We equip warehouses and assembly plants, and sell transport robots as part of complete lines. Our customers want parts brought to a workstation and empties taken back without anyone waiting for the robot.

1. Supply a self-driving warehouse cart robot, a cart of bins that it moves, and a matching stand for the workstation.
2. The robot carries 1,200 kg, centred, with its centre of gravity up to 600 mm above the carrying surface, at 1.2 m/s on the level and up 3% ramps.
3. Cart and stand each hold three bins of 770 x 600 x 230 mm, with 30 kg in each. At the stand two bins cross over and one comes back, with no power in the stand and nobody present. This must work if the robot stops 10 mm out, either way along its path.
4. The robot can leave the cart anywhere and collect it again. Once it is in place, coupling or releasing the cart takes 12 s at most.
5. The robot is at most 750 mm wide, 1,100 long and 1,450 high, and turns on the spot in a 1,200 mm circle. Loaded racks stay under 2.1 m.
6. Floors are dry and indoors, and differ by up to 10 mm from wheel to wheel.
7. It runs seven hours on a 48 V battery and charges unattended.
8. It works among people to ISO 3691-4, and detects a person lying down. A 150 N push on either bumper stops it.
9. A screen faces a standing person and survives a 200 N lean.
10. Robot, cart, stand and six empty bins weigh at most 340 kg together.
11. We need 100 sets a year at a works cost of 20,000 euros each.
12. The maker is a mid-sized machine builder with the usual cutting, forming, welding, machining and assembly. Suppliers offer castings, mouldings, extrusions, gears, printing, coatings and electronics.

---

**What 1,200 kg asks of the wheels**

I allow 200 kg for the robot, so 1,400 kg rolls, or 13.7 kN. A 3% ramp plus an assumed 2% rolling resistance takes 690 N. On two 180 mm drive wheels that is 31 N m each. A 2.4 N m servo through a 20:1 reducer at 90% gives 43 N m. At 1.2 m/s the wheels turn at 127 rpm and the motors at 2,550, under their 3,000.

**Carry the cart, don't tow it**

A tug with a cart behind it would be about 1.8 m long, and would still need a deck for the 1,200 kg. A powered conveyor on the robot serves one level, while the job has three lanes and a cart that must stay behind. So the robot drives under the cart, lifts it and carries it to the stand. The bins then roll across by gravity, which needs no motors in either rack and helps the cost.

**Keeping the drive wheels pressed down**

With both holding brakes on, the wheels pull 2 x 80 N m / 0.09 m = 1.8 kN. At a friction of 0.6 that needs 3.0 kN on the drive wheels. Springs set to 3.0 kN would lift an empty 2.0 kN robot off its castors.

Instead, each drive wheel shares a 15 mm steel rocker with a rear castor, and the front castors share a pivoting beam. Load presses the wheels down by itself. The rocker pins take 0.62 of the weight, and each wheel gets 193/403 of its rocker's share, about 2.0 kN. The rockers swing 3 degrees each way, which is 20 mm between wheel and castor; the beam's 2.8 degrees is 22 mm.

The pins lie 200 mm behind the platform's centre. The load's centre is 935 mm above them, so under the load alone the front castors stay down to 9.81 x 200/935 = 2.1 m/s²; the robot's own weight raises that to about 2.3. Peak drive torque gives 2.0.

Each pin is 25 mm, in two bronze bushes 18 long. The beam's pin carries the most: 5.2 kN / 900 mm² = 5.8 MPa at rest. Each axle has two 6205 bearings of its own, the outer one in the wheel's middle plane, so the reducer carries no wheel load.

**A lift in a very low body**

The stroke is 60 mm: 20 to meet the cart and 40 to clear the floor. Three separately driven screws would need three motors and drives kept in step. One 400 W servo, a 30:1 reducer and a central idler gear turn three 20 x 5 ball screws together, which saves two drives.

Lifting 12 kN on a 5 mm lead at 90% takes 10.6 N m over the three screws. That is 8.5 N m at the 32-tooth pinion and about 0.3 N m at the motor, which is rated at 1.27. The screws turn at 80 rpm, so a stroke takes 9 s. Ball screws run back under load, so the motor has a brake. At rest the two front screws carry 5.3 kN each. Full braking under a tall load raises that to about 9, and pulls the rear screw up with about 6.

The nuts push a yoke and three 60 mm columns, guided in the deck. The platform is 8 mm plate of S355. Spread over 700 mm, the payload bends its 326 mm front overhang with 0.90 kN m. The plate alone would see 210 MPa; two welded ribs 29 mm deep bring it to 120 MPa. Braking at 2.0 m/s² shifts the load's pressure forward by 600 x 2.0/9.81 = 122 mm, which raises this to about 205. Without ribs it would be 210 x 205/120 = 359, over the 355 MPa yield.

**Holding a cart that bins are leaving**

Two cones on the platform catch the cart within 14 mm. A full bin weighs about 35 kg. When two reach the rack's edge, 203 mm outside the platform, they tip with 139 N m. An estimated 45 kg cart resists with only 88. So a fork on the cart's front rail closes round a peg on the mast as the cart rises. It takes the remaining 51 N m with about 90 N.

**Gravity lanes and their gates**

Lanes fall 5 degrees, so a full bin pulls with 30 N. Brake rollers hold the speed to 0.2 m/s. Solenoid gates would need power in the stand; here a sprung flag stands before each bin. Strikers on the other rack trip the three gates between the racks as the robot backs the last 40 mm. Each lever frees its bin 15 mm short of the dock and runs on to a flat, so docking has no hard end. Receiving lanes have 20 mm of play a side and sending lanes 5, so a 10 mm error still leaves 5. The outer gates are opened by hand.

The racks are clamped 28 mm aluminium tube, 1.5 mm in the wall, so lanes can be set on site without welding fixtures. The four base tubes have 4 mm walls, because they carry the racks at their bolt holes. Steel tube would add about 30 kg and use up the mass allowance.

**Processes for a hundred sets**

- Frame, rockers and deck are laser-cut S235, platform and ribs S355, welded where they join. The lift bed's seats are faced and bored in one set-up after all welding, so the gear centres hold.
- Gears are turned, broached and hobbed from C45; the idler is hobbed from a laser-cut disc. Hubs and axles are turned.
- Lower covers are cut ABS sheet. The upper shell, ledge and mast covers are thermoformed with 3 degrees of draft. Injection moulds would be hard to pay off at this volume.
- The screen's housing is nylon powder printing.

**Power, senses and cables**

Motors, reducers, castors, ball screws, battery and controls are bought. The 48 V, 40 Ah pack charges through two copper strips on the nose. Two 270 degree safety scanners look out of a 75 mm slot at opposite corners. Stop buttons, scanners and bumper edges go to a safety controller. An aluminium bar behind each bumper stops its cover giving way before the edge trips.

Motor cables rise through grommets with slack for the rockers. The cart camera sits in the deck and looks through the platform, so no cable follows the lift. Screen leads run up inside the mast.

**Building and servicing**

Weld, machine and coat the frame. Pin on the beam, fit the lift, then the rockers, which are built on the bench. Electronics, covers, deck and mast follow. Lids, bellows and platform go on last, when every plug is in. The battery slides out at the rear once the corner guards, panel and latch there are off. With platform, bellows and front lid off, the lift drive drops out below after three plugs and four screws.

**Check against the brief**

- Speed and ramp: met by calculation, 43 N m against 31.
- Payload: met by calculation. Full braking takes the platform to about 205 MPa. S235 would leave a margin of only 235/205 = 1.15, so platform and ribs are S355: 355/205 is 1.7. This is to be load-tested.
- Bin transfer 10 mm out: met in geometry. Tripping the gates takes an estimated 150 N off-centre, and may need a floor friction of 0.6 at the dock; to be tested. The stand has no supply, but its three lane sensors run on their own cells; the buyer has yet to say if that is allowed.
- Coupling the cart: met on time, the lift's full stroke takes 9 s of the 12. Leaving it anywhere is missed: with the lift down, the cones pass 60 - 40 - 15 = 5 mm under the cart and the peg 8 mm over its fork, and a 10 mm floor difference can use up either. Cones, fork and stroke must change to give more room before release.
- Size: met. The robot is 656 wide (limit 750), 997 long over its bumpers (1,100) and 1,293 high (1,450), and turns in 1,062 mm (1,200); with the cart aboard it needs about 1,360. The stand's top bin reaches 1,858 (2,100).
- Uneven floor: met in geometry. If the front and rear wheels tilt opposite ways by 10 mm, the beam needs 2.4 degrees. With its top edge as high as the rockers' it would have 2.3, and meet its rubber buffers at 9.5 mm. So the edge is 2 mm lower: 11 mm of travel on the buffers' 225 mm arm gives 2.8 degrees.
- Running time: not shown. 1,920 Wh / 260 W = 7.4 h is only 5% over the seven, and the 260 W is an estimate. The average over a shift and the aged pack's capacity have to be worked out, and may call for a larger pack. Unattended charging is provided, to be tested.
- ISO 3691-4: missed for a person lying down. The scan plane is about 257 mm high and passes over them. Only the depth camera and bumpers see lower, so the scanners must move down until their plane is well under 200 mm, the thickness of the standard's lying test body. Their room beside the castors, and the shadows of the cart's own castors, have to be worked out. The rest is to be tested. The lower scanners aren't in the model that follows, and they hold up its release.
- Bumpers at 150 N: to be tested.
- Screen: it faces a standing person, with its middle 1,200 mm up and leaning back 20 degrees. A 200 N lean at the head's top edge puts 185 N m, or 26 MPa of the 235 at yield, into the mast's 60 x 40 x 3 tube. The printed neck is to be tested.
- Mass: not settled. The estimate is 305 kg, but adding up the pieces gives nearer 330 of the 340, so the margin is thin and the set is to be weighed. Suppliers must first confirm the bought parts' weights.
- Cost: not costed. Gravity lanes, one lift motor and little tooling serve it, but a priced parts list must be held against the 20,000 euros.

Trade-offs I accept: loads must sit centrally, since 100 mm aft halves the payload's margin against tipping. Such a load alone lifts the front castors at 9.81 x 100/935 = 1.05 m/s², and with the robot's own weight at about 1.3, so the drives hold pulling away and braking in reverse to 0.7, which with 0.3 for a ramp stays under both. The holding brakes alone give 1.3, so the robot backs at 0.2 m/s at most. The energy of that lifts a load by 0.2²/(2 x 9.81) = 2 mm, while one 100 mm aft must rise 100²/(2 x 935) = 5.3 mm to go over, or 2.8 on a ramp. This is to be tested. The tube cart is good for only about 200 kg, an estimate; the full payload goes straight on the platform, on a base with holes for the two cones, which isn't in the model yet. The lift has no hand drive.

design.py (build123d, millimetres) builds the pieces and their assembly, and ends with product, the parts list, where each made piece names the folder of its shop programs. Its other words: bodies: what moves as one, the first standing still; joins: how the copies of a body hold; joints: a tree, each at 0 in the pose drawn; stops: copies that meet at the end of a range; couples: gears, screws, belts and cables; followers: pushed along until they touch; rolls: how it runs on the floor; springs: their two ends; order: each copy with the way it comes from, and how far; show: about six seconds of the product at work; along: threaded on before the wire is fixed; slings: cloth or cord fast to two bodies; carries: the load of its use; yearly: how many are made in a year; spec: the ratings, loads, sizes and flows of such a product; drives: what moves each axis; tools: tool points with their payload; harnesses: wires and cables with their ends, holds and runs, cut to length. Part 1 of 5:

FILE: design.py
"""Warehouse mobile robot with lift and screen mast, carrying a gravity cart beside its stand."""
from collections import defaultdict
from contextlib import contextmanager
from functools import cache, partial
from math import acos, cos, degrees, pi, radians, sin, tan

from build123d import *

# The robot faces -y; the origin is on the floor between the drive wheels. The lift is up, with the cart on it.

# Body
WIDTH, LENGTH, CORNER, CLEARANCE = 650, 950, 120, 30
GUARD_TOP, LEDGE_TOP, SHELL_Z, DECK_Z, DECK_T = 198, 212, 287, 348, 5
DECK_TOP = DECK_Z + DECK_T
COVER_T, GUARD_T, GUARD_LEG, DRAFT = 3, 1.5, 24, 3
LEDGE_H, SHELL_H, PANEL_H = LEDGE_TOP - GUARD_TOP - 0.5, DECK_Z - SHELL_Z, GUARD_TOP - CLEARANCE
FLAT_X, FLAT_Y = WIDTH / 2 - CORNER, LENGTH / 2 - CORNER
COVER_SCREW_Z = (55, 145)  # above the lower edge of the covers
BAY = (456, 756, 70)  # opening in ledge and soffit
SEAM_Y, SEAM_W, SEAM_DEEP = FLAT_Y - GUARD_LEG, 5, 0.8  # the upper shell's side seams are formed creases, in line with the edges of the corner guards
SHELL_OPENING = (596, 900, 95)  # under the deck
BAND_X, BAND_Y, BAND_CUT, BAND_R = 260, 410, 80, 30
SCANNERS = [(255, -405), (-255, 405)]
SCANNER_PCD = 56
BUTTON_X, BUTTON_Z, BUTTON_HOLE = 112, 320, 22.3  # IEC 60947-5-1 panel hole
LENS_X, LENS_Z = (-32, 0, 32), 303
CHARGE_Z, STRIP_Z, STRIP_SCREW_X, BLOCK_SCREW_X = 158, 18, 54, 72
BLOCK_T, STRIP_T, CONTACT_HOLE, POST_FLANGE, LUG_T = 12, 4, 10.2, 3, 1
BUMPER_Z, HATCH_Y, HATCH_Z = 45, 262, 125
BUMPER, BUMPER_BAR, BUMPER_WAY = (26, 25), (350, 30, 8), 16  # the bar behind each edge leads a push into the frame
SIDE_HANGER_Y, SIDE_PLUG_D = 110, 12  # hangers hold the side panels clear of the wheels
KICK, TAPE_T = (2 * (FLAT_Y - GUARD_LEG) - 1, 42, 1), 0.5
KICK_SCREWS = [(s * y, KICK[1] / 2) for s in (-1, 1) for y in (140, 260)]
HATCH_SCREWS = [(-38, 0), (38, 0)]

# Frame
PLATE_Z, PLATE_T, FLOOR_T, WEB_T, CHEEK_T = 203, 6, 6, 5, 8
PLATE_TOP, FLOOR_TOP = PLATE_Z + PLATE_T, CLEARANCE + FLOOR_T
WEB_X, FRAME_END, HANGER_T = 129, 462, 5
RIB_T, RIB_H = 12, 42  # bears 715 N m between the rocker pins at full load
BRIDGE_H = 20  # carries the rib's line on to the outer cheek, over the rocker
POST_D, POST_HOLE, TOOL_HOLE = 16, 16.2, 40
POSTS = [(x, y) for y in (300, 20) for x in (-212, 212)]
MAST_POSTS = [(x, y) for y in (-398, -365) for x in (-75, 75)]
SEAT, SEAT_Y = (190, 93, 10), -400.5
POST_H = {"Deck post": DECK_Z - PLATE_Z, "Mast post": DECK_Z - SEAT[2] - PLATE_Z}
STANDOFFS = [(sx * x, sy * y) for x, y in ((238, 200), (140, 392)) for sx in (-1, 1) for sy in (-1, 1)]
BATTERY, BATTERY_Y = (255, 379, 122.5), -20
LATCH_SCREWS = [(x, BATTERY_Y + BATTERY[1] + 20) for x in (-30, 30)]
# Breaker, brake release and charging socket sit over the battery bay, within reach under any load
SERVICE_H, SERVICE_NOTCH, BREAKER_X, RELEASE_X, INLET_X = 42, (240, 36), -78, 45, 95
SERVICE_Z, BREAKER, BREAKER_NOSE, INLET = PLATE_Z - SERVICE_H / 2, (64, 38, 47), (38, 24), (23, 12)
BREAKER_SCREWS, INLET_SCREWS = [(-26, 0), (26, 0)], [(-17, 0), (17, 0)]

# Running gear
TRACK, WHEEL_D, WHEEL_W, RIM_D = 555, 180, 50, 150
RIM_SEAT = RIM_D + 0.3  # the press fit of a steel-band tyre, whose bore is drawn stretched to 0.08 under this
AXLE_Z = WHEEL_D / 2
ROCKER_X, ROCKER_T, ROCKER_TOP, PIVOT_Y, PIVOT_Z = 233, 15, 179, 210, 120
ROCKER_SWING, BEAM_SWING, BUFFER_ARM, REAR_CASTOR_Y = 3, 2.8, 175, 375
PIN_D, BOSS_D, BOSS_L, BOSS_SEAT, BUSH_D, BUSH_FLANGE, END_PLAY = 25, 54, 45, 45, 32, 2, 0.5
CHEEKS = (-BUSH_FLANGE - END_PLAY - CHEEK_T, BOSS_L + BUSH_FLANGE + END_PLAY)  # along the pin, from the rocker's inner face
KEEPER_AT, KEEPER_T, PIN_FLAT = CHEEKS[1] + CHEEK_T, 4, 9
KEEPER_SCREWS = [(-16, 21), (16, 21)]
CASTOR_X, CASTOR_Y, CASTOR_H, CASTOR_D, TRAIL, PAD_T = 225, 350, 130, 100, 28, 10
CASTOR_BOLTS = [(x, y) for x in (-33, 33) for y in (-40, 40)]
BEAM_Y, BEAM_CLAMPS = -CASTOR_Y - ROCKER_T / 2, [(-75, 140), (75, 140)]
HUB_SEAT, HUB_PCD, WHEEL_PCD = 62, 88, 52
AXLE_KEY = (6, 32, -22, 6.5)  # DIN 6885: width, length, middle along the axle, floor from the axis
MOTOR_X, MOTOR_Y, WHEEL_RATIO = 180, 100, 20
BUFFERS = [(s * x, y) for s in (1, -1) for x, y in ((ROCKER_X + ROCKER_T / 2, PIVOT_Y - BUFFER_ARM), (ROCKER_X + ROCKER_T / 2, PIVOT_Y + BUFFER_ARM), (CASTOR_X, -CASTOR_Y))]
# Servo motors: flange, pilot, bolt circle, bolt, shaft, shaft length, lengths of stator, brake and encoder
WHEEL_SERVO, LIFT_SERVO = (80, 70, 90, 6, 19, 35, 95, 35, 25), (60, 50, 70, 5, 14, 30, 85, 35, 25)

# Lift
STROKE, LEAD, LIFT_Y, LIFT_RATIO = 60, 5, 60, 30
MODULE, IDLER_TEETH, SCREW_TEETH, PINION_TEETH, BACKLASH = 2, 108, 40, 32, 0.2
GEAR_Z, GEAR_W = 42, 10  # above the middle plate
SCREW_R, SCREW_ANGLES = MODULE * (IDLER_TEETH + SCREW_TEETH) / 2, (90, 210, 330)
JACKS = [(SCREW_R * cos(radians(a)), LIFT_Y + SCREW_R * sin(radians(a))) for a in SCREW_ANGLES]
PINION_Y = LIFT_Y - MODULE * (IDLER_TEETH + PINION_TEETH) / 2
# Motor, reducer and pinion hang on a dowelled flange, and drop out as one through the floor plate once its four screws are out
LIFT_FLANGE, LIFT_FLANGE_T, PINION_WAY, DOWEL_D, DOWEL_L = (124, 88, 10), 5, 81, 5, 10
FLANGE_SCREWS, FLANGE_DOWELS = [(x, y) for x in (-50, 50) for y in (-26, 26)], [(-52, 0), (52, 0)]
LIFT_FACE_Z, LIFT_PILOT, LIFT_SHOULDER, LIFT_SHAFT_L = PLATE_Z - LIFT_FLANGE_T, 50, 6, 48
LIFT_MOTOR_Y, LIFT_MOTOR_Z, LIFT_PCD = PINION_Y - 55, LIFT_FACE_Z - 79, 70
PINION_Z, END_WASHER_T = 14, 2  # an end screw clamps the pinion and its spacer against the shaft's shoulder
# Jacks and idler stand on a bed that is welded to the middle plate. Its four seats are faced and bored in one set-up when all welding is done
BED_T, BED_SEAT_Z, BED_ARM, BED_PAD_D, BED_SEAT_D = 8, 5, 50, 76, 80
BED_CLAMPS = [(x / 2, (y + LIFT_Y) / 2) for x, y in JACKS]  # studs through these hold the frame meanwhile
WHEEL_INPUT_L, LIFT_INPUT_L = MOTOR_Y - 23.3, PINION_Y - LIFT_MOTOR_Y - 15.3
JACK_PCD, NUT_PCD, COLUMN_PCD, GUIDE_PCD = 52, 45, 47, 88
JACK_H, YOKE_Z, YOKE_T, COLUMN_H, NUT_H = 32, 336, 6, 105, 40
# Past either end of the stroke each nut meets a stop on its own screw, so an overrun loads neither deck nor frame
OVERRUN, STOP_DISC_T, THRUST_WASHER = 2, 6, (20.2, 36, 1.5)
SCREW_TOP = YOKE_Z + NUT_H + OVERRUN - PLATE_TOP
GUIDE_Z, WIPER_H, GUIDE_HOLE, GUIDE_SEAT = (-7, 30), 5, 7, 75  # a guide floats 1 mm each way, and is screwed down where its column puts it
IDLER_CLAMP_PCD, IDLER_SPIGOT, JACK_SPIGOT = 176, 16, 36
GEAR_COVER_H, GEAR_COVER_T, GEAR_ROOM = 63, 2, 3
IDLER_SEAT, IDLER_SHOULDER = (36.98, 7), 34  # bearing 6805, N7
# The platform's centre lies 200 ahead of the rocker pins. 1200 kg with its centre 600 above it keeps the front castors down to 2.3 m/s2,
# and to 1.3 m/s2 if it lies 100 further aft, which is the most allowed; the drives could give 2.0 but are held to 0.7 that way, and the holding brakes give 1.26
PLATFORM_Y = PIVOT_Y - 200
PLATFORM, PLATFORM_T, PLATFORM_RIB_X, PLATFORM_RIB_H = (400, 700, 20), 8, 64, 29
FOLDS, FOLD_DEEP, BELLOWS_FRAME = 5, 15, 2  # the bellows shuts the gap under the platform, which never closes under 30
PLATFORM_Z = YOKE_Z + YOKE_T + COLUMN_H
PLATFORM_TOP = PLATFORM_Z + PLATFORM_T
LOCATORS = [(s * 110, PLATFORM_Y + s * 240) for s in (-1, 1)]
LOCATOR_D, LOCATOR_TIP, LOCATOR_H = 44, 16, 15  # the cones catch the cart within 14 mm
CART_CAMERA, CAMERA_SEAT, SIGHTS = (150, 300), 20.2, [(0, -15), (0, 15)]  # it looks up through the platform at two holes in the cart
SWITCH_GAP, YOKE_R = 1.5, SCREW_R + 76
SWITCH_AT = (75, LIFT_Y - YOKE_R / 2 - SWITCH_GAP - 12)

# With the platform off, two lids open the deck over the drives, controllers, fuses and their plugs
LID_W, LID_T, LID_SPANS = 476, 1.5, {"Front lid": (-356.5, LIFT_Y - 0.3), "Rear lid": (LIFT_Y + 0.3, 412)}
VENT_Y = {"Front lid": -175, "Rear lid": 382}  # the bellows breathes through one row, and the other lets warm air out behind the platform
LID_SCREWS = [(x, y) for x in (-230, 230) for y in (-340, -160, 30, 90, 230, 380)]
DECK_WINDOWS = [(416, 280, (0, -212)), (86, 160, (179, 122)), (86, 160, (-179, 122)), (216, 136, (0, 332)), (76, 120, (-160, 310))]

# Mast and head
MAST_W, MAST_D, MAST_Y, MAST_TOP, MAST_R = 210, 65, -416.5, 1060, 12
MAST_H = MAST_TOP - DECK_TOP
SPINE, MAST_PLATE_T, MAST_FOOT_T, HEAD_PLATE_T = (60, 40, 3), 8, 15, 4
MAST_RIB_Z, MAST_TIE_Z = (420, 670, 920, MAST_TOP - MAST_PLATE_T), (545, 795)
MAST_BOLTS = [(x, y) for x in (-75, 75) for y in (-18.5, 18.5)]
SEAT_BOLTS = [(x, MAST_Y + y) for x, y in MAST_BOLTS if y < 0]
MAST_WAYS, MAST_WAY_D, HEAD_SCREWS, MAST_SCREW_Y = [(-51, 0), (51, 0)], 26, [(-78, -5), (78, -5)], 12
# Lifting the cart raises a fork on it round a peg on the mast, which holds it upright while bins overhang it
PEG_Z, PEG_D, PEG_L, STEADY_RAIL_Z, STEADY_BOLT_X, STEADY_T = 1025, 16, 85, 957, 30, 3
RECESS_W, RECESS_Z, RECESS_DEEP = 120, (435, 935), 1.5
CAMERA_Z, LAMP_Z = 992, 390
GRILLE, GRILLE_Z, GRILLE_PITCH = (104, 7), -15, 8  # a slot under the lens lets the sounder be heard
HEAD_W, HEAD_H, HEAD_T, HEAD_R, HEAD_LEAN, HEAD_WALL, BEZEL_T = 290, 200, 32, 22, 20, 3, 8
FACE = Plane((0, -37, 140), (1, 0, 0), (0, -cos(radians(HEAD_LEAN)), sin(radians(HEAD_LEAN))))  # from the top of the mast
NECK_H, HEAD_DRAFT = 42, 2
NECK = [(0, MAST_W - 2, -MAST_D / 2), (10, 216, -44), (22, 232, -54), (NECK_H, 260, -58)]  # height, width, front
NAPE = (130, 118, 206)  # half widths below and above, and the top of the head's back face
HEAD_FLOOR_HOLES = [(MAST_WAY_D, MAST_WAYS[0]), *((5.5, at) for at in HEAD_SCREWS)]
GLASS, SCREEN_BACK = (264, 166), 22
VESA = [(x, y) for x in (-37.5, 37.5) for y in (-37.5, 37.5)]  # VESA 75, M4
TOWER_X, TOWER_Y, TOWER_H, TOWER_LENS_Z = 200, -400, 100, 80
TOWER_SCREWS = [(-28, 0), (28, 0)]

# Racks, of 28 mm lean tube
TUBE_D, TUBE_WALL, SOCKET = 28, 1.5, 16
BASE_WALL = 4  # the base tubes carry the whole rack at their bolt holes
RACK_W, RACK_D, RACK_Y, STAND_X = 806, 830, 58, 883
RACK_FRONT, RACK_REAR = RACK_Y - RACK_D / 2, RACK_Y + RACK_D / 2
SLOPE = 5
FALL, LANE_L = RACK_W * tan(radians(SLOPE)), RACK_W / cos(radians(SLOPE))
CART_LIFT, CART_BASE_Z, CART_TOP, CART_RAILS = 40, 444, 1637, (533, 764, STEADY_RAIL_Z, 1138, 1578)
CART_TIES, CART_TIE_X, GUIDE_RAIL_X, CARRIER_T = (533, STEADY_RAIL_Z), (200, 285), 240, 3
CART_CASTOR_X, FIXED_CASTOR_X, CART_CASTOR_Y, OUTRIGGER = 412, 400, 405, (40, 60, 916)
OUTRIGGER_Z = CART_LIFT + CASTOR_H + PAD_T
LEG_Z, LEG_H, LEG_PIN_Z, LEG_PIN_D = OUTRIGGER_Z + OUTRIGGER[1], 180, 90, 6
SLEEVE_D, SLEEVE_HOLE, WASHER_T = 10, 10.5, 1.6  # bolts clamp through sleeves, so that no tube is crushed
BAR_Y = (-235, 0, 235)
STAND_BASE_Z, STAND_RAILS, STAND_LEG, STAND_LEG_Y, BRACE_Z, FOOT_T, SLAT_T = 399, (682, 1050, 1662), 25, 280, 145, 5, 6
SLAT_Y, SLAT_Z = (-198, -66, 66, 198), STAND_BASE_Z - TUBE_D / 2 - SLAT_T
# The robot stands this far short of the dock. Backing onto it brings the lanes in line, and strikers trip the three gates between the racks
DOCK, DOCK_OVER = 40, 15
# Lanes: height of the low cross tube, way downhill along x, middle in y. A bin steps 5 mm down from rack to rack.
LANES = {"cart": [(631, 1, 0), (999, 1, 0), (1426, -1, RACK_Y - DOCK / 2)],
         "stand": [(548, 1, DOCK), (916, 1, DOCK), (1509, -1, RACK_Y + DOCK / 2)]}
BIN, BIN_T = (770, 600, 230), 5  # at a tripped gate its tail is 12 past the pressed back-stop
ROLLER_TOP, ROLLER_D, ROLLER_PITCH, ROLLERS = 50, 26, 50, 17  # a bin's tail steps down clear of the gate's spring and lever
SENDING_PLAY, RECEIVING_PLAY, FLARE = 5, 20, (20, 120)  # room from a bin to each guide; how far a guide opens at its ends, and over what length
TRACK_Y, GUIDE_LIP = 130, 45
SENSOR_EYE, SENSOR_LEAD = 22, 32  # a lane's sensor sees the bin's nose this far before the gate, when its tail is inside the rack
# Before each hand gate the bin's nose rides up on two rubber pads, which hold 100 N against its pull of 30. With the gate open it stays until it is drawn,
# and after 15 mm its floor keeps the flag down, so the hand is off the handle before the bin passes over it
BRAKE_PROUD = 1.5
GATE_Y, GATE_Z, GATE_LEAN, GATE_OPEN, GATE_SWING, HANDLE_LEAN = 5, 22, 33, 55, 75, 15  # a hand gate stops when open, with the tip of its handle 49 under the bin
GATE_BLOCK, GATE_CLAMP_Z, ROD_D, ROD_ENDS, ROD_BEND, HANDLE_L = (35, 45), -22, 10, (-58, 40), 20, 72
FLAG_L, FLAG_TIP, FLAG_T, STOP_R, STOP_D, COLLAR_D, COLLAR_L, CROSS_PIN_D = 100, 10, 5, 15, 5, 30, 10, 3
SPRING_R, SPRING_WIRE, SPRING_L, SPRING_HOLE, ARBOR = 11.5, 2.5, 28, 3, (17, 3)  # it presses with 1.2 N m shut and 1.8 N m open
GATE_PLAY = 0.5  # on each side of the block
COLLAR_AT = (GATE_BLOCK[0] / 2 + GATE_PLAY + FLAG_T, -GATE_BLOCK[0] / 2 - SPRING_L - COLLAR_L)  # along the rod: the flag's, the spring's
# A trip lever climbs the striker's ramp, frees its bin 15 mm short of the dock and runs on to the flat top, so docking has no hard end
TRIP_L, TRIP_W, TRIP_T, TRIP_GAP = 36, 12, 4, 32
TRIP_LEAN = 20  # when shut, the lever trails by this much, and its flag leans this much further than a hand gate's
TRIP_AT = -GATE_BLOCK[0] / 2 - SPRING_L - TRIP_T
STRIKER_Y, STRIKER_T, STRIKER_TOP, STRIKER_REACH, STRIKER_ENDS = 40, 3, 14.5, 46, (-55, 18)
RAMP_L, RAMP_ANGLE = 26, 40
# Under each tripped gate a rubbing rail with tapered ends passes the other rack's clamps by 6 mm, and keeps them off levers, strikers and back-stops.
# With the guard above it, it shuts the lever in but for a slot that takes the striker. Sizes are from the middle of the cross tube, x outward
TRIP_GATE_Y, SADDLE_D, SADDLE_T = -STRIKER_Y - TRIP_GAP, 22, 8
FENDER_L, FENDER_T, FENDER_TAPER, FENDER_BACK, FENDER_PLAY, CLAMP_D = 790, 10, 90, -14, 6, TUBE_D + 7
FENDER_REACH, FENDER_Z = STAND_X - RACK_W - CLAMP_D / 2 - FENDER_PLAY, -TUBE_D / 2 - SADDLE_T - FENDER_T
SHROUD_Z, SHROUD_BACK, SHROUD_NOSE, SHROUD_L, SHROUD_WALL, SHROUD_BOLTS = (7, 28), 21, 88, 210, 2.5, [(0, -40), (0, 40)]
FENDER_BOLTS = [(0, -235), (0, 290), *((x, TRIP_GATE_Y + y) for x, y in SHROUD_BOLTS)]
PAWL_AT, PAWL_Y, PAWL_W, PAWL_PRESSED, PAWL_SWING = (-31, ROLLER_TOP - 17), 83, 17, 34, 42  # a back-stop keeps each of the cart's bins aboard in a turn

X, Y, Z = Vector(1, 0, 0), Vector(0, 1, 0), Vector(0, 0, 1)
CUT = Mode.SUBTRACT
SLANT = tan(radians(DRAFT))

# Turned pieces: half sections as (diameter, height, chamfer)
PIVOT_BOSS = [(BUSH_D, 0, 0.5), (BOSS_SEAT - 0.1, 0, 0.8), (BOSS_SEAT - 0.1, ROCKER_T), (BOSS_D, ROCKER_T), (BOSS_D, BOSS_L, 1), (BUSH_D, BOSS_L, 0.5)]  # welded in, then bored
PIVOT_BUSH = [(PIN_D + 0.08, -BUSH_FLANGE, 0.5), (44, -BUSH_FLANGE), (44, 0), (BUSH_D + 0.06, 0), (BUSH_D + 0.06, 18, 0.8), (PIN_D + 0.08, 18, 0.5)]  # pressing closes the bore by 0.055, which leaves 0.07 on the plated pin
PIVOT_PIN = [(0, CHEEKS[0]), (PIN_D - 0.06, CHEEKS[0], 1), (PIN_D - 0.06, KEEPER_AT + 10, 1), (0, KEEPER_AT + 10)]
HUB_HOUSING = [(51.99, 8, 0.5), (HUB_SEAT - 0.04, 8, 0.5), (HUB_SEAT - 0.04, 15), (108, 15), (108, 23, 0.5), (68, 23), (68, 62, 1), (47, 62, 0.8), (47, 55), (44, 55), (44, 52), (51.99, 52)]
AXLE = [(0, -43), (19.98, -43, 1), (19.98, 0), (25.01, 0, 1), (25.01, 52), (32, 52, 0.8), (32, 64), (72, 64, 0.5), (72, 73, 0.5), (29.96, 73), (29.96, 79, 0.8), (0, 79)]
INNER_SPACER = [(25.2, 0), (31, 0), (31, 14), (25.2, 14)]
OUTER_SPACER = [(46, 0), (51.8, 0), (51.8, 14), (46, 14)]
WHEEL_CENTRE = [(136, 19.5, 1), (RIM_SEAT, 19.5, 1), (RIM_SEAT, 19.5 + WHEEL_W), (RIM_D + 6, 19.5 + WHEEL_W), (RIM_D + 6, 81, 2), (30, 81, 0.5), (30, 73, 0.5), (136, 73)]
JACK_HOUSING = [(29, 1), (JACK_SPIGOT - 0.1, 1, 0.5), (JACK_SPIGOT - 0.1, BED_SEAT_Z), (68, BED_SEAT_Z, 0.5), (68, JACK_H, 0.5), (34.99, JACK_H, 0.5), (34.99, 10), (29, 10)]
SCREW_GEAR = [(15, JACK_H, 0.3), (23, JACK_H), (23, GEAR_Z), (MODULE * (SCREW_TEETH + 2), GEAR_Z), (MODULE * (SCREW_TEETH + 2), GEAR_Z + GEAR_W), (15, GEAR_Z + GEAR_W, 0.3)]
PINION_SPACER = [(16.2, LIFT_SHOULDER), (22, LIFT_SHOULDER), (22, PLATE_TOP + PINION_Z - LIFT_FACE_Z), (16.2, PLATE_TOP + PINION_Z - LIFT_FACE_Z)]
PINION = [(16, PINION_Z, 0.5), (30, PINION_Z, 0.5), (30, GEAR_Z), (MODULE * (PINION_TEETH + 2), GEAR_Z), (MODULE * (PINION_TEETH + 2), GEAR_Z + GEAR_W), (16, GEAR_Z + GEAR_W, 0.5)]
IDLER_POST = [(0, -5), (IDLER_SPIGOT - 0.1, -5, 0.5), (IDLER_SPIGOT - 0.1, BED_SEAT_Z), (44, BED_SEAT_Z, 0.5), (44, 34, 2), (28, 34), (28, GEAR_Z), (25.01, GEAR_Z), (25.01, GEAR_Z + 6.8, 0.5), (0, GEAR_Z + 6.8)]
COLUMN = [(34.2, 0, 0.5), (59.94, 0, 0.5), (59.94, COLUMN_H, 1), (30, COLUMN_H), (30, 36), (34.2, 36)]
GUIDE = [(65, GUIDE_Z[0], 0.5), (72, GUIDE_Z[0], 0.5), (72, 0), (100, 0), (100, 8, 0.5), (76, 8), (76, GUIDE_Z[1], 0.5), (68, GUIDE_Z[1], 0.5), (68, GUIDE_Z[1] - WIPER_H),
         (61, GUIDE_Z[1] - WIPER_H), (61, GUIDE_Z[0] + 30), (65, GUIDE_Z[0] + 30)]
LOCATOR = [(6.6, 0), (LOCATOR_D, 0), (LOCATOR_D, CARRIER_T), (LOCATOR_TIP, LOCATOR_H), (6.6, LOCATOR_H)]
STOP_DISC = [(9, 0), (28, 0, 0.3), (28, STOP_DISC_T, 0.5), (9, STOP_DISC_T)]
CONTACT_POST = [(0, -POST_FLANGE), (13, -POST_FLANGE, 0.3), (13, 0), (10, 0), (10, BLOCK_T, 0.3), (0, BLOCK_T)]
COLLAR = [(ROD_D + 0.1, 0), (COLLAR_D, 0, 0.3), (COLLAR_D, COLLAR_L, 0.3), (ROD_D + 0.1, COLLAR_L)]
SCREW_KEYWAY, PINION_KEYWAY = (5, 9.8), (5, 10.3)  # DIN 6885: width, depth from the axis

# Electrics on the middle plate: place, size of the case
UNITS = {"Computer": ((0, -285), (170, 110, 42)), "Safety controller": ((160, -260), (90, 138, 40)), "Router": ((165, -125), (84, 74, 25)),
         "Converter": ((-166, 310), (60, 90, 35)), "Brake chopper": ((160, 310), (60, 90, 35)), "Speaker": ((0, -175), (50, 50, 28))}
SERVO_DRIVE, DRIVES_AT = (76, 130, 36), [(180, 122), (-180, 122), (-175, -145)]
BOARD, BOARD_AT, BOARD_LIFT = (100, 100, 1.6), (-152, -290), 10
BOARD_SCREWS = [(x, y) for x in (-45, 45) for y in (-45, 45)]
RAIL_Y, RAIL_L, RAIL_X, RAIL_H, MODULE_H = 305, 240, -10, 7.5, 50  # EN 60715 top-hat rail
RAIL_SCREWS = [(-110, 0), (110, 0)]
SWITCHGEAR = {"Release supply": -119.5, "Precharge relay": -101.5, "Converter fuse": -74, "Charge relay": -37, "Feed terminal": 0, "Contactor": 37, "Drive block": 74}
BRIDGE_PINS = [(-4.5, 33), (4.5, 33)]
GROMMETS = [(180, 235), (-180, 235), (-85, -185), (0, 388), (0, -388), (-55, 361.5)]
GROMMET_HOLE = 30
TRAY_X, TRAY_Y, TIE_H, POST_TIE_Z = 276, (240, 80, -80), 5.5, 320  # the soffit is the cable tray
TIE_MOUNTS = [Pos(s * TRAY_X, y, SHELL_Z + COVER_T) for s in (-1, 1) for y in TRAY_Y] + [Pos(0, 420, SHELL_Z + COVER_T) * Rot(0, 0, 90)]


def circle_of(pcd, count, start=45, about=(0, 0)):
    return [(about[0] + pcd / 2 * cos(radians(start + 360 * k / count)), about[1] + pcd / 2 * sin(radians(start + 360 * k / count))) for k in range(count)]


def shifted(points, by):
    return [(x + by[0], y + by[1]) for x, y in points]


def ears(size):
    """The two screws of an electronics case."""
    return [(0, -size[1] / 2 - 6), (0, size[1] / 2 + 6)]


def frame(origin, z=Z, x=None):
    """A place with its z along a direction; y points up if z lies flat."""
    z = Vector(z)
    return Plane(origin, x or (X if abs(z.Z) > 0.99 else Z.cross(z)), z).location


def on_shell(x, z, end=-1):
    """A place on the leaning front (-1) or rear (1) wall of the upper shell, from the shell's lower edge."""
    return frame((x, end * (LENGTH / 2 - (z - SHELL_Z) * SLANT), z - SHELL_Z), (0, end, SLANT))


def on_shell_side(s, z):
    return frame((s * (WIDTH / 2 - (z - SHELL_Z) * SLANT), 0, z - SHELL_Z), (s, 0, SLANT))


def on_mast(sx, sy, z, inset=0):
    """A screw's place on the drafted side of a mast cover, from the mast's axis."""
    return frame((sx * (MAST_W / 2 - MAST_SCREW_Y * SLANT), sy * MAST_SCREW_Y, z), (sx, sy * SLANT, 0)) * Pos(0, 0, -inset)


def point(place, *p):
    return (place * Pos(*p)).position


def way(place, *d):
    return point(place, *d) - place.position


PITCH = {3: 0.5, 4: 0.7, 5: 0.8, 6: 1, 8: 1.25, 15: 1, 25: 1.5}


def threads(d, points, start, end, on=Location(), male=False):
    return [{"male": male, "d": d, "pitch": PITCH[d], "from": list(point(on, x, y, start)), "to": list(point(on, x, y, end))} for x, y in points]


ORIGIN = [(0, 0)]
SIGNS = [(sx, sy) for sx in (-1, 1) for sy in (-1, 1)]
JACK_SCREWS = [p for jack in JACKS for p in circle_of(JACK_PCD, 4, about=jack)]
GUIDE_SCREWS = [p for jack in JACKS for p in circle_of(GUIDE_PCD, 3, 90, jack)]
PLATFORM_SCREWS = [p for jack in JACKS for p in circle_of(COLUMN_PCD, 3, 90, jack)]
YOKE_SCREWS = [p for x, y in JACKS for p in circle_of(NUT_PCD, 3, 90, (x, y - LIFT_Y))]
SCANNER_SCREWS = [p for scanner in SCANNERS for p in circle_of(SCANNER_PCD, 2, about=scanner)]
SWITCH_SCREWS = [(-10, -18), (10, -18)]
STEADY_BOLTS, STRIKER_BOLTS = [(-STEADY_BOLT_X, 0), (STEADY_BOLT_X, 0)], [(0, 0), (-STRIKER_Y, 0)]
SIDE_SCREWS = [(s * SIDE_HANGER_Y, z) for s in (-1, 1) for z in COVER_SCREW_Z]
CASE_SCREWS = [p for at, size in [*UNITS.values(), *((at, SERVO_DRIVE) for at in DRIVES_AT)] for p in shifted(ears(size), at)]
TOWERS = [(-TOWER_X, TOWER_Y), (TOWER_X, TOWER_Y)]
DEPTH_CAMERA_Y, DEPTH_CAMERA_SCREWS, MAST_CAMERA_SCREWS = -456, [(-22.5, 0), (22.5, 0)], [(0, -17), (0, 17)]
WHEEL_MOTOR_FACE = frame((MOTOR_Y, 0, MOTOR_X - ROCKER_X), X)  # on its reducer
LIFT_MOTOR_FACE = frame((PINION_Y - LIFT_MOTOR_Y, 0, LIFT_MOTOR_Z - LIFT_FACE_Z), X)
SPINE_FRONT = frame((0, -SPINE[1] / 2, CAMERA_Z - DECK_TOP - MAST_FOOT_T), -Y)
PEG_SEAT = frame((0, -SPINE[1] / 2, PEG_Z - DECK_TOP - MAST_FOOT_T), Y)
NIPPLE_SEAT = frame((0, -BOSS_D / 2, BOSS_L / 2 + 1), -Y)  # under a pivot boss, between its bushes
GATE_AXIS = frame((0, 0, GATE_Z), X)  # from the middle of the cross tube
PAWL_AXIS = frame((PAWL_AT[0], 0, PAWL_AT[1]), -Y)  # from the axis of a lane's high tube, with x downhill

THREADS = {
    "Middle plate": [*threads(6, BUFFERS, PLATE_T, 0), *threads(5, STANDOFFS + shifted(FLANGE_SCREWS, (0, PINION_Y)), PLATE_T, 0), *threads(3, shifted(BOARD_SCREWS, BOARD_AT), PLATE_T, 0),
                     *threads(4, CASE_SCREWS + shifted(RAIL_SCREWS, (RAIL_X, RAIL_Y)) + shifted(SWITCH_SCREWS, SWITCH_AT), PLATE_T, 0)],
    "Floor plate": threads(6, LATCH_SCREWS, FLOOR_T, 0),
    "Cheek": threads(6, KEEPER_SCREWS, CHEEK_T, 0),
    "Bulkhead": threads(6, KEEPER_SCREWS, CHEEK_T, 0),
    "Nose plate": threads(5, [(s * BLOCK_SCREW_X, CHARGE_Z) for s in (-1, 1)], WEB_T, 0),
    "Service plate": threads(3, shifted(INLET_SCREWS, (INLET_X, 0)), WEB_T, 0),
    "Contact post": threads(5, ORIGIN, BLOCK_T, -POST_FLANGE),
    "Cover hanger": threads(5, [(0, z) for z in COVER_SCREW_Z], 0, -HANGER_T),
    "Castor pad": threads(8, CASTOR_BOLTS, PAD_T, 0),
    "Axle": [*threads(8, circle_of(WHEEL_PCD, 6, 0), 73, 64), *threads(25, ORIGIN, 0, 8, male=True)],
    "Bearing cap": threads(6, circle_of(JACK_PCD, 4), 6, 0),
    "Idler post": [*threads(8, ORIGIN, -5, 13), *threads(8, ORIGIN, GEAR_Z + 6.8, GEAR_Z - 12)],
    "Pivot boss": threads(6, ORIGIN, 0, (BUSH_D - BOSS_D) / 2 - 0.5, NIPPLE_SEAT),
    "Grease nipple": threads(6, ORIGIN, 0, -5.5, male=True),
    "Lift reducer output": threads(6, ORIGIN, LIFT_SHAFT_L, LIFT_SHAFT_L - 16),  # DIN 332 centre hole
    "Lift column": [*threads(5, circle_of(NUT_PCD, 3, 90), 0, 12), *threads(6, circle_of(COLUMN_PCD, 3, 90), COLUMN_H, COLUMN_H - 15)],
    "Deck": [*threads(5, GUIDE_SCREWS, DECK_T, 0), *threads(4, [p for at in TOWERS for p in shifted(TOWER_SCREWS, at)] + LID_SCREWS, DECK_T, 0)],
    "Mast seat": threads(8, SEAT_BOLTS, SEAT[2], 0),
    **{name: threads(8, ORIGIN, height, height - 16) for name, height in POST_H.items()},
    "Mast spine": threads(3, MAST_CAMERA_SCREWS, 0, -SPINE[2], SPINE_FRONT),
    "Mast rib": [t for sx, sy in SIGNS for t in threads(4, ORIGIN, 0, -9, on_mast(sx, sy, MAST_PLATE_T / 2, COVER_T))] + threads(5, HEAD_SCREWS, MAST_PLATE_T, 0),
    "Gate block": threads(5, [(0, GATE_CLAMP_Z)], -GATE_BLOCK[0] / 2, -1.5, frame((0, 0, 0), X)),
    "Wheel reducer": [*threads(8, circle_of(HUB_PCD, 4), 0, -15), *threads(6, circle_of(WHEEL_SERVO[2], 4), 0, -14, WHEEL_MOTOR_FACE)],
    "Lift reducer": [*threads(5, circle_of(LIFT_PCD, 4), 0, -12), *threads(5, circle_of(LIFT_SERVO[2], 4), 0, -12, LIFT_MOTOR_FACE)],
    "Axle locknut": threads(25, ORIGIN, 0, 7),
    "Jack locknut": threads(15, ORIGIN, 0, 5),
    "Bonding nut": threads(4, ORIGIN, 0, 5.5),
    "Rubber buffer": threads(6, ORIGIN, 0, PLATE_T, male=True),
    "Shell standoff": [*threads(5, ORIGIN, 0, -8, male=True), *threads(5, ORIGIN, SHELL_Z - LEDGE_TOP, SHELL_Z - LEDGE_TOP - 12)],
    "Board standoff": [*threads(3, ORIGIN, 0, -5, male=True), *threads(3, ORIGIN, BOARD_LIFT, BOARD_LIFT - 6)],
    "Safety scanner": threads(5, circle_of(SCANNER_PCD, 2), 0, 12),
    "Main breaker": threads(3, BREAKER_SCREWS, 0, -7),
    "Depth camera": threads(3, DEPTH_CAMERA_SCREWS, 0, 5),
    "Touch screen": threads(4, VESA, -SCREEN_BACK, -SCREEN_BACK + 9),
}


# Features, added to the part being built

def block(x, y, z, mode=Mode.ADD, on=Location()):
    """A box; each side is a (from, to) pair, or a size about zero."""
    spans = [v if isinstance(v, tuple) else (-v / 2, v / 2) for v in (x, y, z)]
    with Locations(on * Pos(*((a + b) / 2 for a, b in spans))):
        Box(*(abs(b - a) for a, b in spans), mode=mode)


def rounds(d, start, end, points=ORIGIN, mode=Mode.ADD, on=Location()):
    with Locations(*(on * Pos(x, y, (start + end) / 2) for x, y in points)):
        Cylinder(d / 2, abs(end - start), mode=mode)


def holes(d, points=ORIGIN, start=-200, end=200, on=Location()):
    rounds(d, start, end, points, CUT, on)


def tapped(name, blind=False):
    """The piece's tapped holes. A blind one is drilled three pitches deeper, to the drill's point."""
    for t in THREADS[name]:
        if not t["male"]:
            along = Vector(t["to"]) - Vector(t["from"])
            place, deep, core = Plane(t["from"], z_dir=along).location, along.length, t["d"] - t["pitch"]
            end = deep + 3 * t["pitch"]
            floor = [(core, deep), (core, end), (0, end + 0.3 * core)] if blind else [(0, deep)]
            turned([(0, -0.01), (t["d"], -0.01), (t["d"], deep), *floor], CUT, place)


def broken(section):
    """A half section as (radius, height) corners, with its chamfers cut."""
    corners, out = [Vector(p[0] / 2, p[1]) for p in section], []
    for k, p in enumerate(section):
        near = (corners[k - 1], corners[(k + 1) % len(corners)])
        out += [corners[k] + (q - corners[k]).normalized() * p[2] for q in near] if len(p) > 2 else [corners[k]]
    return [(p.X, p.Y) for p in out]


def outline(corners, radius=0, on=Location()):
    with BuildSketch(Plane(on)) as sketch:
        Polygon(*corners, align=None)
        if radius:
            fillet(sketch.vertices(), radius)
    return sketch.sketch


def rounded(w, h, r, on=Location()):
    with BuildSketch(Plane(on)) as sketch:
        RectangleRounded(w, h, r)
    return sketch.sketch


def hexagon(across, on=Location()):
    with BuildSketch(Plane(on)) as sketch:
        RegularPolygon(across / 2, 6, major_radius=False)
    return sketch.sketch


def footprint(inset, z=0):
    return rounded(WIDTH - 2 * inset, LENGTH - 2 * inset, CORNER - inset, Pos(0, 0, z))


def plate(corners, thickness, radius=0):
    extrude(outline(corners, radius), thickness, dir=Z)


def turned(section, mode=Mode.ADD, on=Location()):
    revolve(outline(broken(section), on=on * Plane.XZ.location), Axis(on.position, way(on, 0, 0, 1)), mode=mode)


def window(w, h, r, at=(0, 0)):
    extrude(rounded(w, h, r, Pos(*at)), 200, both=True, mode=CUT)


def box_tube(w, h, wall, length):
    extrude(rounded(w, h, 1.5 * wall), length)
    extrude(rounded(w - 2 * wall, h - 2 * wall, 0.5 * wall), length, mode=CUT)


def toothed(teeth, z):
    """The outline of a spur gear with 20 degree involute flanks and a tooth on +x."""
    pitch_r, pressure = MODULE * teeth / 2, radians(20)
    base, tip, root = pitch_r * cos(pressure), pitch_r + MODULE, pitch_r - 1.25 * MODULE

    def flank(tooth, side):
        for k in range(6):
            r = root + (tip - root) * k / 5
            roll = acos(min(base / r, 1))
            a = 2 * pi * tooth / teeth + side * ((pi * MODULE / 2 - BACKLASH) / (2 * pitch_r) + tan(pressure) - pressure - tan(roll) + roll)
            yield r * cos(a), r * sin(a)

    with BuildSketch(Plane.XY.offset(z)) as sketch:
        edges = []
        for tooth in range(teeth):
            rising, falling = list(flank(tooth, -1)), list(flank(tooth, 1))[::-1]
            edges += [Edge.make_spline([Vector(p) for p in rising]), Edge.make_line(rising[-1], falling[0]),
                      Edge.make_spline([Vector(p) for p in falling]), Edge.make_line(falling[-1], next(flank(tooth + 1, -1)))]
        add(Face(Wire(edges)))
    return sketch.sketch


def folded(corners, thickness, radius, on=Location()):
    """The section of a strip whose outer face follows the corners and bends to the left, with that inner radius."""
    outer = [Vector(p) for p in corners]
    normals = [Z.cross(b - a).normalized() for a, b in zip(outer, outer[1:])]
    inner = [p + (m + n) * (thickness / (1 + m.dot(n))) for p, m, n in zip(outer, normals[:1] + normals, normals + normals[-1:])]
    with BuildSketch(Plane(on)) as sketch:
        Polygon(*outer, *inner[::-1], align=None)
        for bends, r in ((outer[1:-1], radius + thickness), (inner[1:-1], radius)):
            fillet([v for v in sketch.vertices() if any((Vector(v) - p).length < 0.01 for p in bends)], r)
    return sketch.sketch


# Frame: a weldment of laser-cut plate

@cache
def make_middle_plate():
    with BuildPart() as p:
        extrude(footprint(8.5), PLATE_T)
        holes(PINION_WAY, [(0, PINION_Y)])
        holes(DOWEL_D + 0.06, shifted(FLANGE_DOWELS, (0, PINION_Y)))
        holes(GROMMET_HOLE, GROMMETS)
        holes(POST_HOLE, POSTS + MAST_POSTS)
        holes(JACK_SPIGOT + 2, JACKS)
        holes(IDLER_SPIGOT + 2, [(0, LIFT_Y)])
        holes(6.6, JACK_SCREWS + BED_CLAMPS)
        holes(5.5, SCANNER_SCREWS)
        tapped("Middle plate")
    return p.part


@cache
def make_lift_bed():
    with BuildPart() as p:
        with BuildSketch() as star:
            with Locations((0, LIFT_Y)), PolarLocations(SCREW_R / 2, len(JACKS), SCREW_ANGLES[0]):
                Rectangle(SCREW_R, BED_ARM)
            with Locations(*JACKS):
                Circle(BED_PAD_D / 2)
            fillet([v for v in star.vertices() if Vector(v.X, v.Y - LIFT_Y).length < BED_ARM], 20)
        extrude(amount=BED_T)
        rounds(BED_SEAT_D, BED_SEAT_Z, BED_T, [*JACKS, (0, LIFT_Y)], CUT)
        block(BED_SEAT_D, (PINION_Y, LIFT_Y), (BED_SEAT_Z, BED_T), CUT)
        holes(6.6, BED_CLAMPS)
        holes(JACK_SPIGOT, JACKS)
        holes(IDLER_SPIGOT, [(0, LIFT_Y)])
        holes(6.6, JACK_SCREWS)
    return p.part


@cache
def make_floor_plate():
    front, half = BEAM_Y + CHEEKS[1], WEB_X + 2 * WEB_T
    with BuildPart() as p:
        plate([(-half, front), (half, front), (half, FRAME_END), (-half, FRAME_END)], FLOOR_T, 4)
        window(170, 252, 12, (0, -166))  # the lift drive goes in here
        window(170, 250, 12, (0, 175))
        for s in (-1, 1):
            window(20, 180, 4, (s * (WEB_X + WEB_T + 10), 25))  # beside the reducers
        holes(14, [s for s in JACK_SCREWS if 100 < abs(s[0]) < WEB_X])
        tapped("Floor plate")
    return p.part


@cache
def make_web():
    with BuildPart() as p:
        block((BEAM_Y + CHEEKS[1], FRAME_END), (FLOOR_TOP, PLATE_Z), (0, WEB_T))
        block(RIB_T + 0.6, 2 * RIB_H, 20, CUT, Pos(PIVOT_Y, PLATE_Z))
        for y in (-205, 75, 345):
            window(130, 85, 25, (y, 115))
    return p.part


@cache
def make_cross_rib():
    with BuildPart() as p:
        block(2 * (ROCKER_X + CHEEKS[0]), (-RIB_H, 0), (0, RIB_T))
    return p.part


@cache
def make_cheek():
    top = PLATE_Z - PIVOT_Z
    with BuildPart() as p:
        plate([(-55, top), (-32, -16), (-16, -32), (16, -32), (32, -16), (55, top)], CHEEK_T)
        holes(PIN_D)
        tapped("Cheek")
    return p.part


@cache
def make_cheek_bridge():
    with BuildPart() as p:
        block((CHEEKS[0] + CHEEK_T, CHEEKS[1]), (-BRIDGE_H, 0), (0, RIB_T))
    return p.part


@cache
def make_service_plate():
    with BuildPart() as p:
        block(2 * WEB_X, SERVICE_H, (0, WEB_T))
        window(BREAKER_NOSE[0] + 1, BREAKER_NOSE[1] + 1, 1, (BREAKER_X, 0))
        holes(3.4, shifted(BREAKER_SCREWS, (BREAKER_X, 0)))
        holes(BUTTON_HOLE, [(RELEASE_X, 0)])
        window(INLET[0] + 1, INLET[1] + 1, 1, (INLET_X, 0))
        tapped("Service plate")
    return p.part


@cache
def make_bulkhead():
    with BuildPart() as p:
        block(2 * WEB_X, (-35, PLATE_Z - PIVOT_Z), (0, CHEEK_T))
        holes(56, [(-78, 24), (78, 24)])
        holes(PIN_D)
        tapped("Bulkhead")
    return p.part


@cache
def make_nose_plate():
    with BuildPart() as p:
        block(2 * (WEB_X + 2 * WEB_T), (FLOOR_TOP, PLATE_Z), (0, WEB_T))
        window(128, 60, 6, (0, CHARGE_Z))  # round the charging studs
        window(200, 46, 12, (0, 91))
        block(TOOL_HOLE, TOOL_HOLE, 4 * WEB_T, CUT, Pos(0, PIVOT_Z))  # drill and reamer reach the beam's pin seats through here
        block(BUMPER_WAY, (0, BUMPER_Z + 2 + BUMPER_WAY / 2), 4 * WEB_T, CUT)  # for the bumper's plug
        tapped("Nose plate")
    return p.part


@cache
def make_nose_gusset():
    back = BEAM_Y + CHEEKS[0] + CHEEK_T
    with BuildPart() as p:
        plate([(WEB_T - FRAME_END, FLOOR_TOP), (back, PIVOT_Z - 35), (back, PLATE_Z), (WEB_T - FRAME_END, PLATE_Z)], WEB_T)
    return p.part


def tapped_post(name):
    with BuildPart() as p:
        rounds(POST_D, 0, POST_H[name])
        tapped(name, blind=True)
    return p.part


@cache
def make_deck_post():
    return tapped_post("Deck post")


@cache
def make_mast_post():
    return tapped_post("Mast post")


@cache
def make_cover_hanger():
    top = PLATE_Z - CLEARANCE
    with BuildPart() as p:
        extrude(folded([(top, -28), (top, 0), (10, 0)], HANGER_T, HANGER_T, Plane.YZ.location), 15, both=True)
        tapped("Cover hanger")
    return p.part


@cache
def make_battery_stop():
    with BuildPart() as p:
        block(160, (-12, 0), (0, CHEEK_T))
    return p.part


@cache
def make_battery_latch():
    """Clamps the pack's foot flange to the floor plate."""
    with BuildPart() as p:
        extrude(folded([(0, 28), (0, 0), (32, 0)], 3, 3, Plane.YZ.location), 45, both=True)
        holes(6.6, shifted(LATCH_SCREWS, (0, -BATTERY_Y - BATTERY[1])))
    return p.part


# Suspension and wheels

@cache
def make_rocker():
    pad = CASTOR_H + PAD_T
    with BuildPart() as p:
        plate([(-30, 34), (56, 34), (120, 80), (PIVOT_Y + 50, 80), (PIVOT_Y + 85, pad), (REAR_CASTOR_Y + 45, pad), (REAR_CASTOR_Y + 45, 162), (REAR_CASTOR_Y + 22, ROCKER_TOP),
               (-25, ROCKER_TOP), (-56, 125), (-56, 60)], ROCKER_T, 10)
        holes(HUB_SEAT, [(0, AXLE_Z)])
        holes(BOSS_SEAT, [(PIVOT_Y, PIVOT_Z)])
        holes(50, [(110, 125)])
        holes(9, circle_of(HUB_PCD, 4, about=(0, AXLE_Z)))
    return p.part


@cache
def make_castor_beam():
    half = [(35, 80), (135, CASTOR_H + PAD_T), (CASTOR_X + 40, CASTOR_H + PAD_T), (CASTOR_X + 40, 162), (CASTOR_X + 20, ROCKER_TOP - 2)]  # lower than the rockers, so that it swings far enough under the same buffers
    with BuildPart() as p:
        plate(half + [(-x, z) for x, z in half[::-1]], ROCKER_T, 10)
        holes(BOSS_SEAT, [(0, PIVOT_Z)])
        holes(9, BEAM_CLAMPS)
    return p.part


@cache
def make_castor_pad():
    with BuildPart() as p:
        extrude(rounded(90, 104, 8), PAD_T)
        tapped("Castor pad")
    return p.part


def plain_turned(section):
    with BuildPart() as p:
        turned(section)
    return p.part


@cache
def make_pivot_boss():
    with BuildPart() as p:
        turned(PIVOT_BOSS)
        tapped("Pivot boss")
    return p.part


@cache
def make_pivot_bush():
    return plain_turned(PIVOT_BUSH)


@cache
def make_pivot_pin():
    with BuildPart() as p:
        turned(PIVOT_PIN)
        block(30, (PIN_FLAT, 20), (KEEPER_AT, KEEPER_AT + KEEPER_T + 0.4), CUT)
    return p.part


@cache
def make_pin_keeper():
    with BuildPart() as p:
        extrude(rounded(52, 24, 3, Pos(0, PIN_FLAT + 12.1)), KEEPER_T)
        holes(6.6, KEEPER_SCREWS)
    return p.part


@cache
def make_hub_housing():
    with BuildPart() as p:
        turned(HUB_HOUSING)  # seats for two 6205 bearings and a 32 x 47 lip seal
        holes(9, circle_of(HUB_PCD, 4))
    return p.part


@cache
def make_axle():
    width, length, middle, floor = AXLE_KEY
    with BuildPart() as p:
        turned(AXLE)
        with BuildSketch(Plane((floor, 0, middle), Z, X)):
            SlotOverall(length, width)
        extrude(amount=width, mode=CUT)
        tapped("Axle")
    return p.part


@cache
def make_inner_spacer():
    return plain_turned(INNER_SPACER)


@cache
def make_outer_spacer():
    return plain_turned(OUTER_SPACER)


def countersunk(d, points, z):
    """Clearance holes for ISO 10642 screws."""
    with Locations(*((x, y, z) for x, y in points)):
        CounterSinkHole({5: 5.5, 6: 6.6, 8: 9}[d] / 2, 1.12 * d, counter_sink_angle=90)

@cache
def make_wheel_centre():
    with BuildPart() as p:
        turned(WHEEL_CENTRE)
        countersunk(8, circle_of(WHEEL_PCD, 6, 0), 81)
    return p.part


# Lift

@cache
def make_jack_housing():
    with BuildPart() as p:
        turned(JACK_HOUSING)  # seat for a pair of 7202 bearings
        holes(6.6, circle_of(JACK_PCD, 4))
    return p.part


@cache
def make_bearing_cap():
    with BuildPart() as p:
        rounds(70, 0, 6)
        holes(30)
        tapped("Bearing cap")
    return p.part


def hub_gear(section, teeth, keyway):
    turned(section)
    with BuildSketch(Plane.XY.offset(GEAR_Z)) as blank:
        Circle(MODULE * teeth)
    extrude(blank.sketch - toothed(teeth, GEAR_Z), GEAR_W, dir=Z, mode=CUT)
    block((0, keyway[1]), keyway[0], 200, CUT)


@cache
def make_screw_gear():
    with BuildPart() as p:
        hub_gear(SCREW_GEAR, SCREW_TEETH, SCREW_KEYWAY)
    return p.part


@cache
def make_lift_pinion():
    with BuildPart() as p:
        hub_gear(PINION, PINION_TEETH, PINION_KEYWAY)
    return p.part


@cache
def make_pinion_spacer():
    return plain_turned(PINION_SPACER)


@cache
def make_lift_flange():
    with BuildPart() as p:
        extrude(rounded(*LIFT_FLANGE), LIFT_FLANGE_T)
        holes(LIFT_PILOT)
        holes(5.5, circle_of(LIFT_PCD, 4) + FLANGE_SCREWS)
        holes(DOWEL_D - 0.03, FLANGE_DOWELS)
    return p.part


@cache
def make_idler_gear():
    with BuildPart() as p:
        extrude(toothed(IDLER_TEETH, 0), GEAR_W, dir=Z)
        holes(50, circle_of(128, 6, 0))
        holes(8, circle_of(IDLER_CLAMP_PCD, 2, 90))
        holes(IDLER_SHOULDER)
        holes(IDLER_SEAT[0], start=0, end=IDLER_SEAT[1])
    return p.part


@cache
def make_idler_post():
    with BuildPart() as p:
        turned(IDLER_POST)
        tapped("Idler post", blind=True)
    return p.part


@cache
def make_lift_yoke():
    jacks = shifted(JACKS, (0, -LIFT_Y))
    with BuildPart() as p:
        plate(circle_of(2 * YOKE_R, 3, 90), YOKE_T, 38)
        holes(140)
        holes(34.5, jacks)
        holes(5.5, YOKE_SCREWS)
    return p.part


@cache
def make_lift_column():
    with BuildPart() as p:
        turned(COLUMN)
        tapped("Lift column", blind=True)
    return p.part


@cache
def make_column_guide():
    with BuildPart() as p:
        turned(GUIDE)  # seats for a 60 x 65 wrapped bush and a 60 x 68 wiper
        holes(GUIDE_HOLE, circle_of(GUIDE_PCD, 3, 90))
    return p.part


@cache
def make_stop_disc():
    with BuildPart() as p:
        turned(STOP_DISC)
        countersunk(8, ORIGIN, STOP_DISC_T)
    return p.part


def gear_lobes(room, z=0):
    """An outline with this much room round the five gears."""
    with BuildSketch(Plane.XY.offset(z)) as sketch:
        for centres, d in (([(0, LIFT_Y)], MODULE * (IDLER_TEETH + 2)), (JACKS, MODULE * (SCREW_TEETH + 2)), ([(0, PINION_Y)], PINION_WAY - 2 * GEAR_ROOM)):
            with Locations(*centres):
                Circle(d / 2 + room)
        waist = MODULE * (IDLER_TEETH + 2) / 2 + room
        fillet([v for v in sketch.vertices() if abs(Vector(v.X, v.Y - LIFT_Y).length - waist) < 0.01 and abs(v.Y - LIFT_Y) > 1], 18 - room)
    return sketch.sketch


def gear_hood(inset=0, below=0):
    """The outside (inset 0) or inside (inset one wall) of the gear cover."""
    with BuildPart() as p:
        extrude(gear_lobes(GEAR_ROOM + GEAR_COVER_T - inset + (GEAR_COVER_H + below) * SLANT, -below), GEAR_COVER_H - inset + below, dir=Z, taper=DRAFT)
        fillet(p.edges().group_by(Axis.Z)[-1], 6 - inset)
    return p.part


@cache
def make_gear_cover():
    """The gears are greased for life. It keeps the grease in, and cables and dust out."""
    with BuildPart() as p:
        add(gear_hood())
        add(gear_hood(GEAR_COVER_T, 1), mode=CUT)
        holes(60, JACKS)
    return p.part


@cache
def make_platform():
    with BuildPart() as p:
        extrude(rounded(*PLATFORM), PLATFORM_T)
        countersunk(6, shifted(PLATFORM_SCREWS, (0, -PLATFORM_Y)), PLATFORM_T)
        holes(6.6, shifted(LOCATORS, (0, -PLATFORM_Y)))
        holes(60, shifted([CART_CAMERA], (0, -PLATFORM_Y)))
    return p.part


@cache
def make_platform_rib():
    with BuildPart() as p:
        plate([(-328, 0), (-328, -12), (-200, -PLATFORM_RIB_H), (200, -PLATFORM_RIB_H), (328, -12), (328, 0)], 10)
    return p.part


@cache
def make_cart_locator():
    with BuildPart() as p:
        turned(LOCATOR)
        countersunk(6, ORIGIN, LOCATOR_H)
    return p.part


@cache
def make_bellows():
    w, l, r = PLATFORM
    height = PLATFORM_Z - DECK_TOP - LID_T

    def rim(inset, z):
        return rounded(w - 2 - 2 * inset, l - 2 - 2 * inset, r - 1 - inset, Pos(0, 0, z))

    pleats = [((FOLD_DEEP - 1) * (k % 2), BELLOWS_FRAME + k * (height - 2 * BELLOWS_FRAME) / (2 * FOLDS)) for k in range(2 * FOLDS + 1)]
    with BuildPart() as p:
        loft([rim(inset, z) for inset, z in [(0, 0), *pleats, (0, height)]], ruled=True)
        loft([rim(inset + 1, z) for inset, z in pleats], ruled=True, mode=CUT)
        extrude(rim(FOLD_DEEP + 1, 0), height, mode=CUT)
    return p.part


SWITCH_Z = [YOKE_Z + YOKE_T / 2 - PLATE_TOP - drop for drop in (0, STROKE)]  # they sense the yoke's edge; the encoder counts the last 4 mm
LOAD_SWITCH_X = 18
SWITCHES = [*(("Limit switch", 0, z) for z in SWITCH_Z), ("Load switch", LOAD_SWITCH_X, SWITCH_Z[1])]


@cache
def make_switch_bracket():
    with BuildPart() as p:
        extrude(folded([(-26, 0), (0, 0), (0, SWITCH_Z[0] + 8)], 2, 2, Plane.YZ.offset(-17).location), LOAD_SWITCH_X + 27, dir=X)
        with BuildSketch():  # the sensors' gap is set in these
            with Locations(*SWITCH_SCREWS):
                SlotOverall(7.5, 4.5, rotation=90)
        extrude(amount=2, mode=CUT)
        holes(8.2, [(x, z) for _, x, z in SWITCHES], on=Plane.XZ.location)
    return p.part
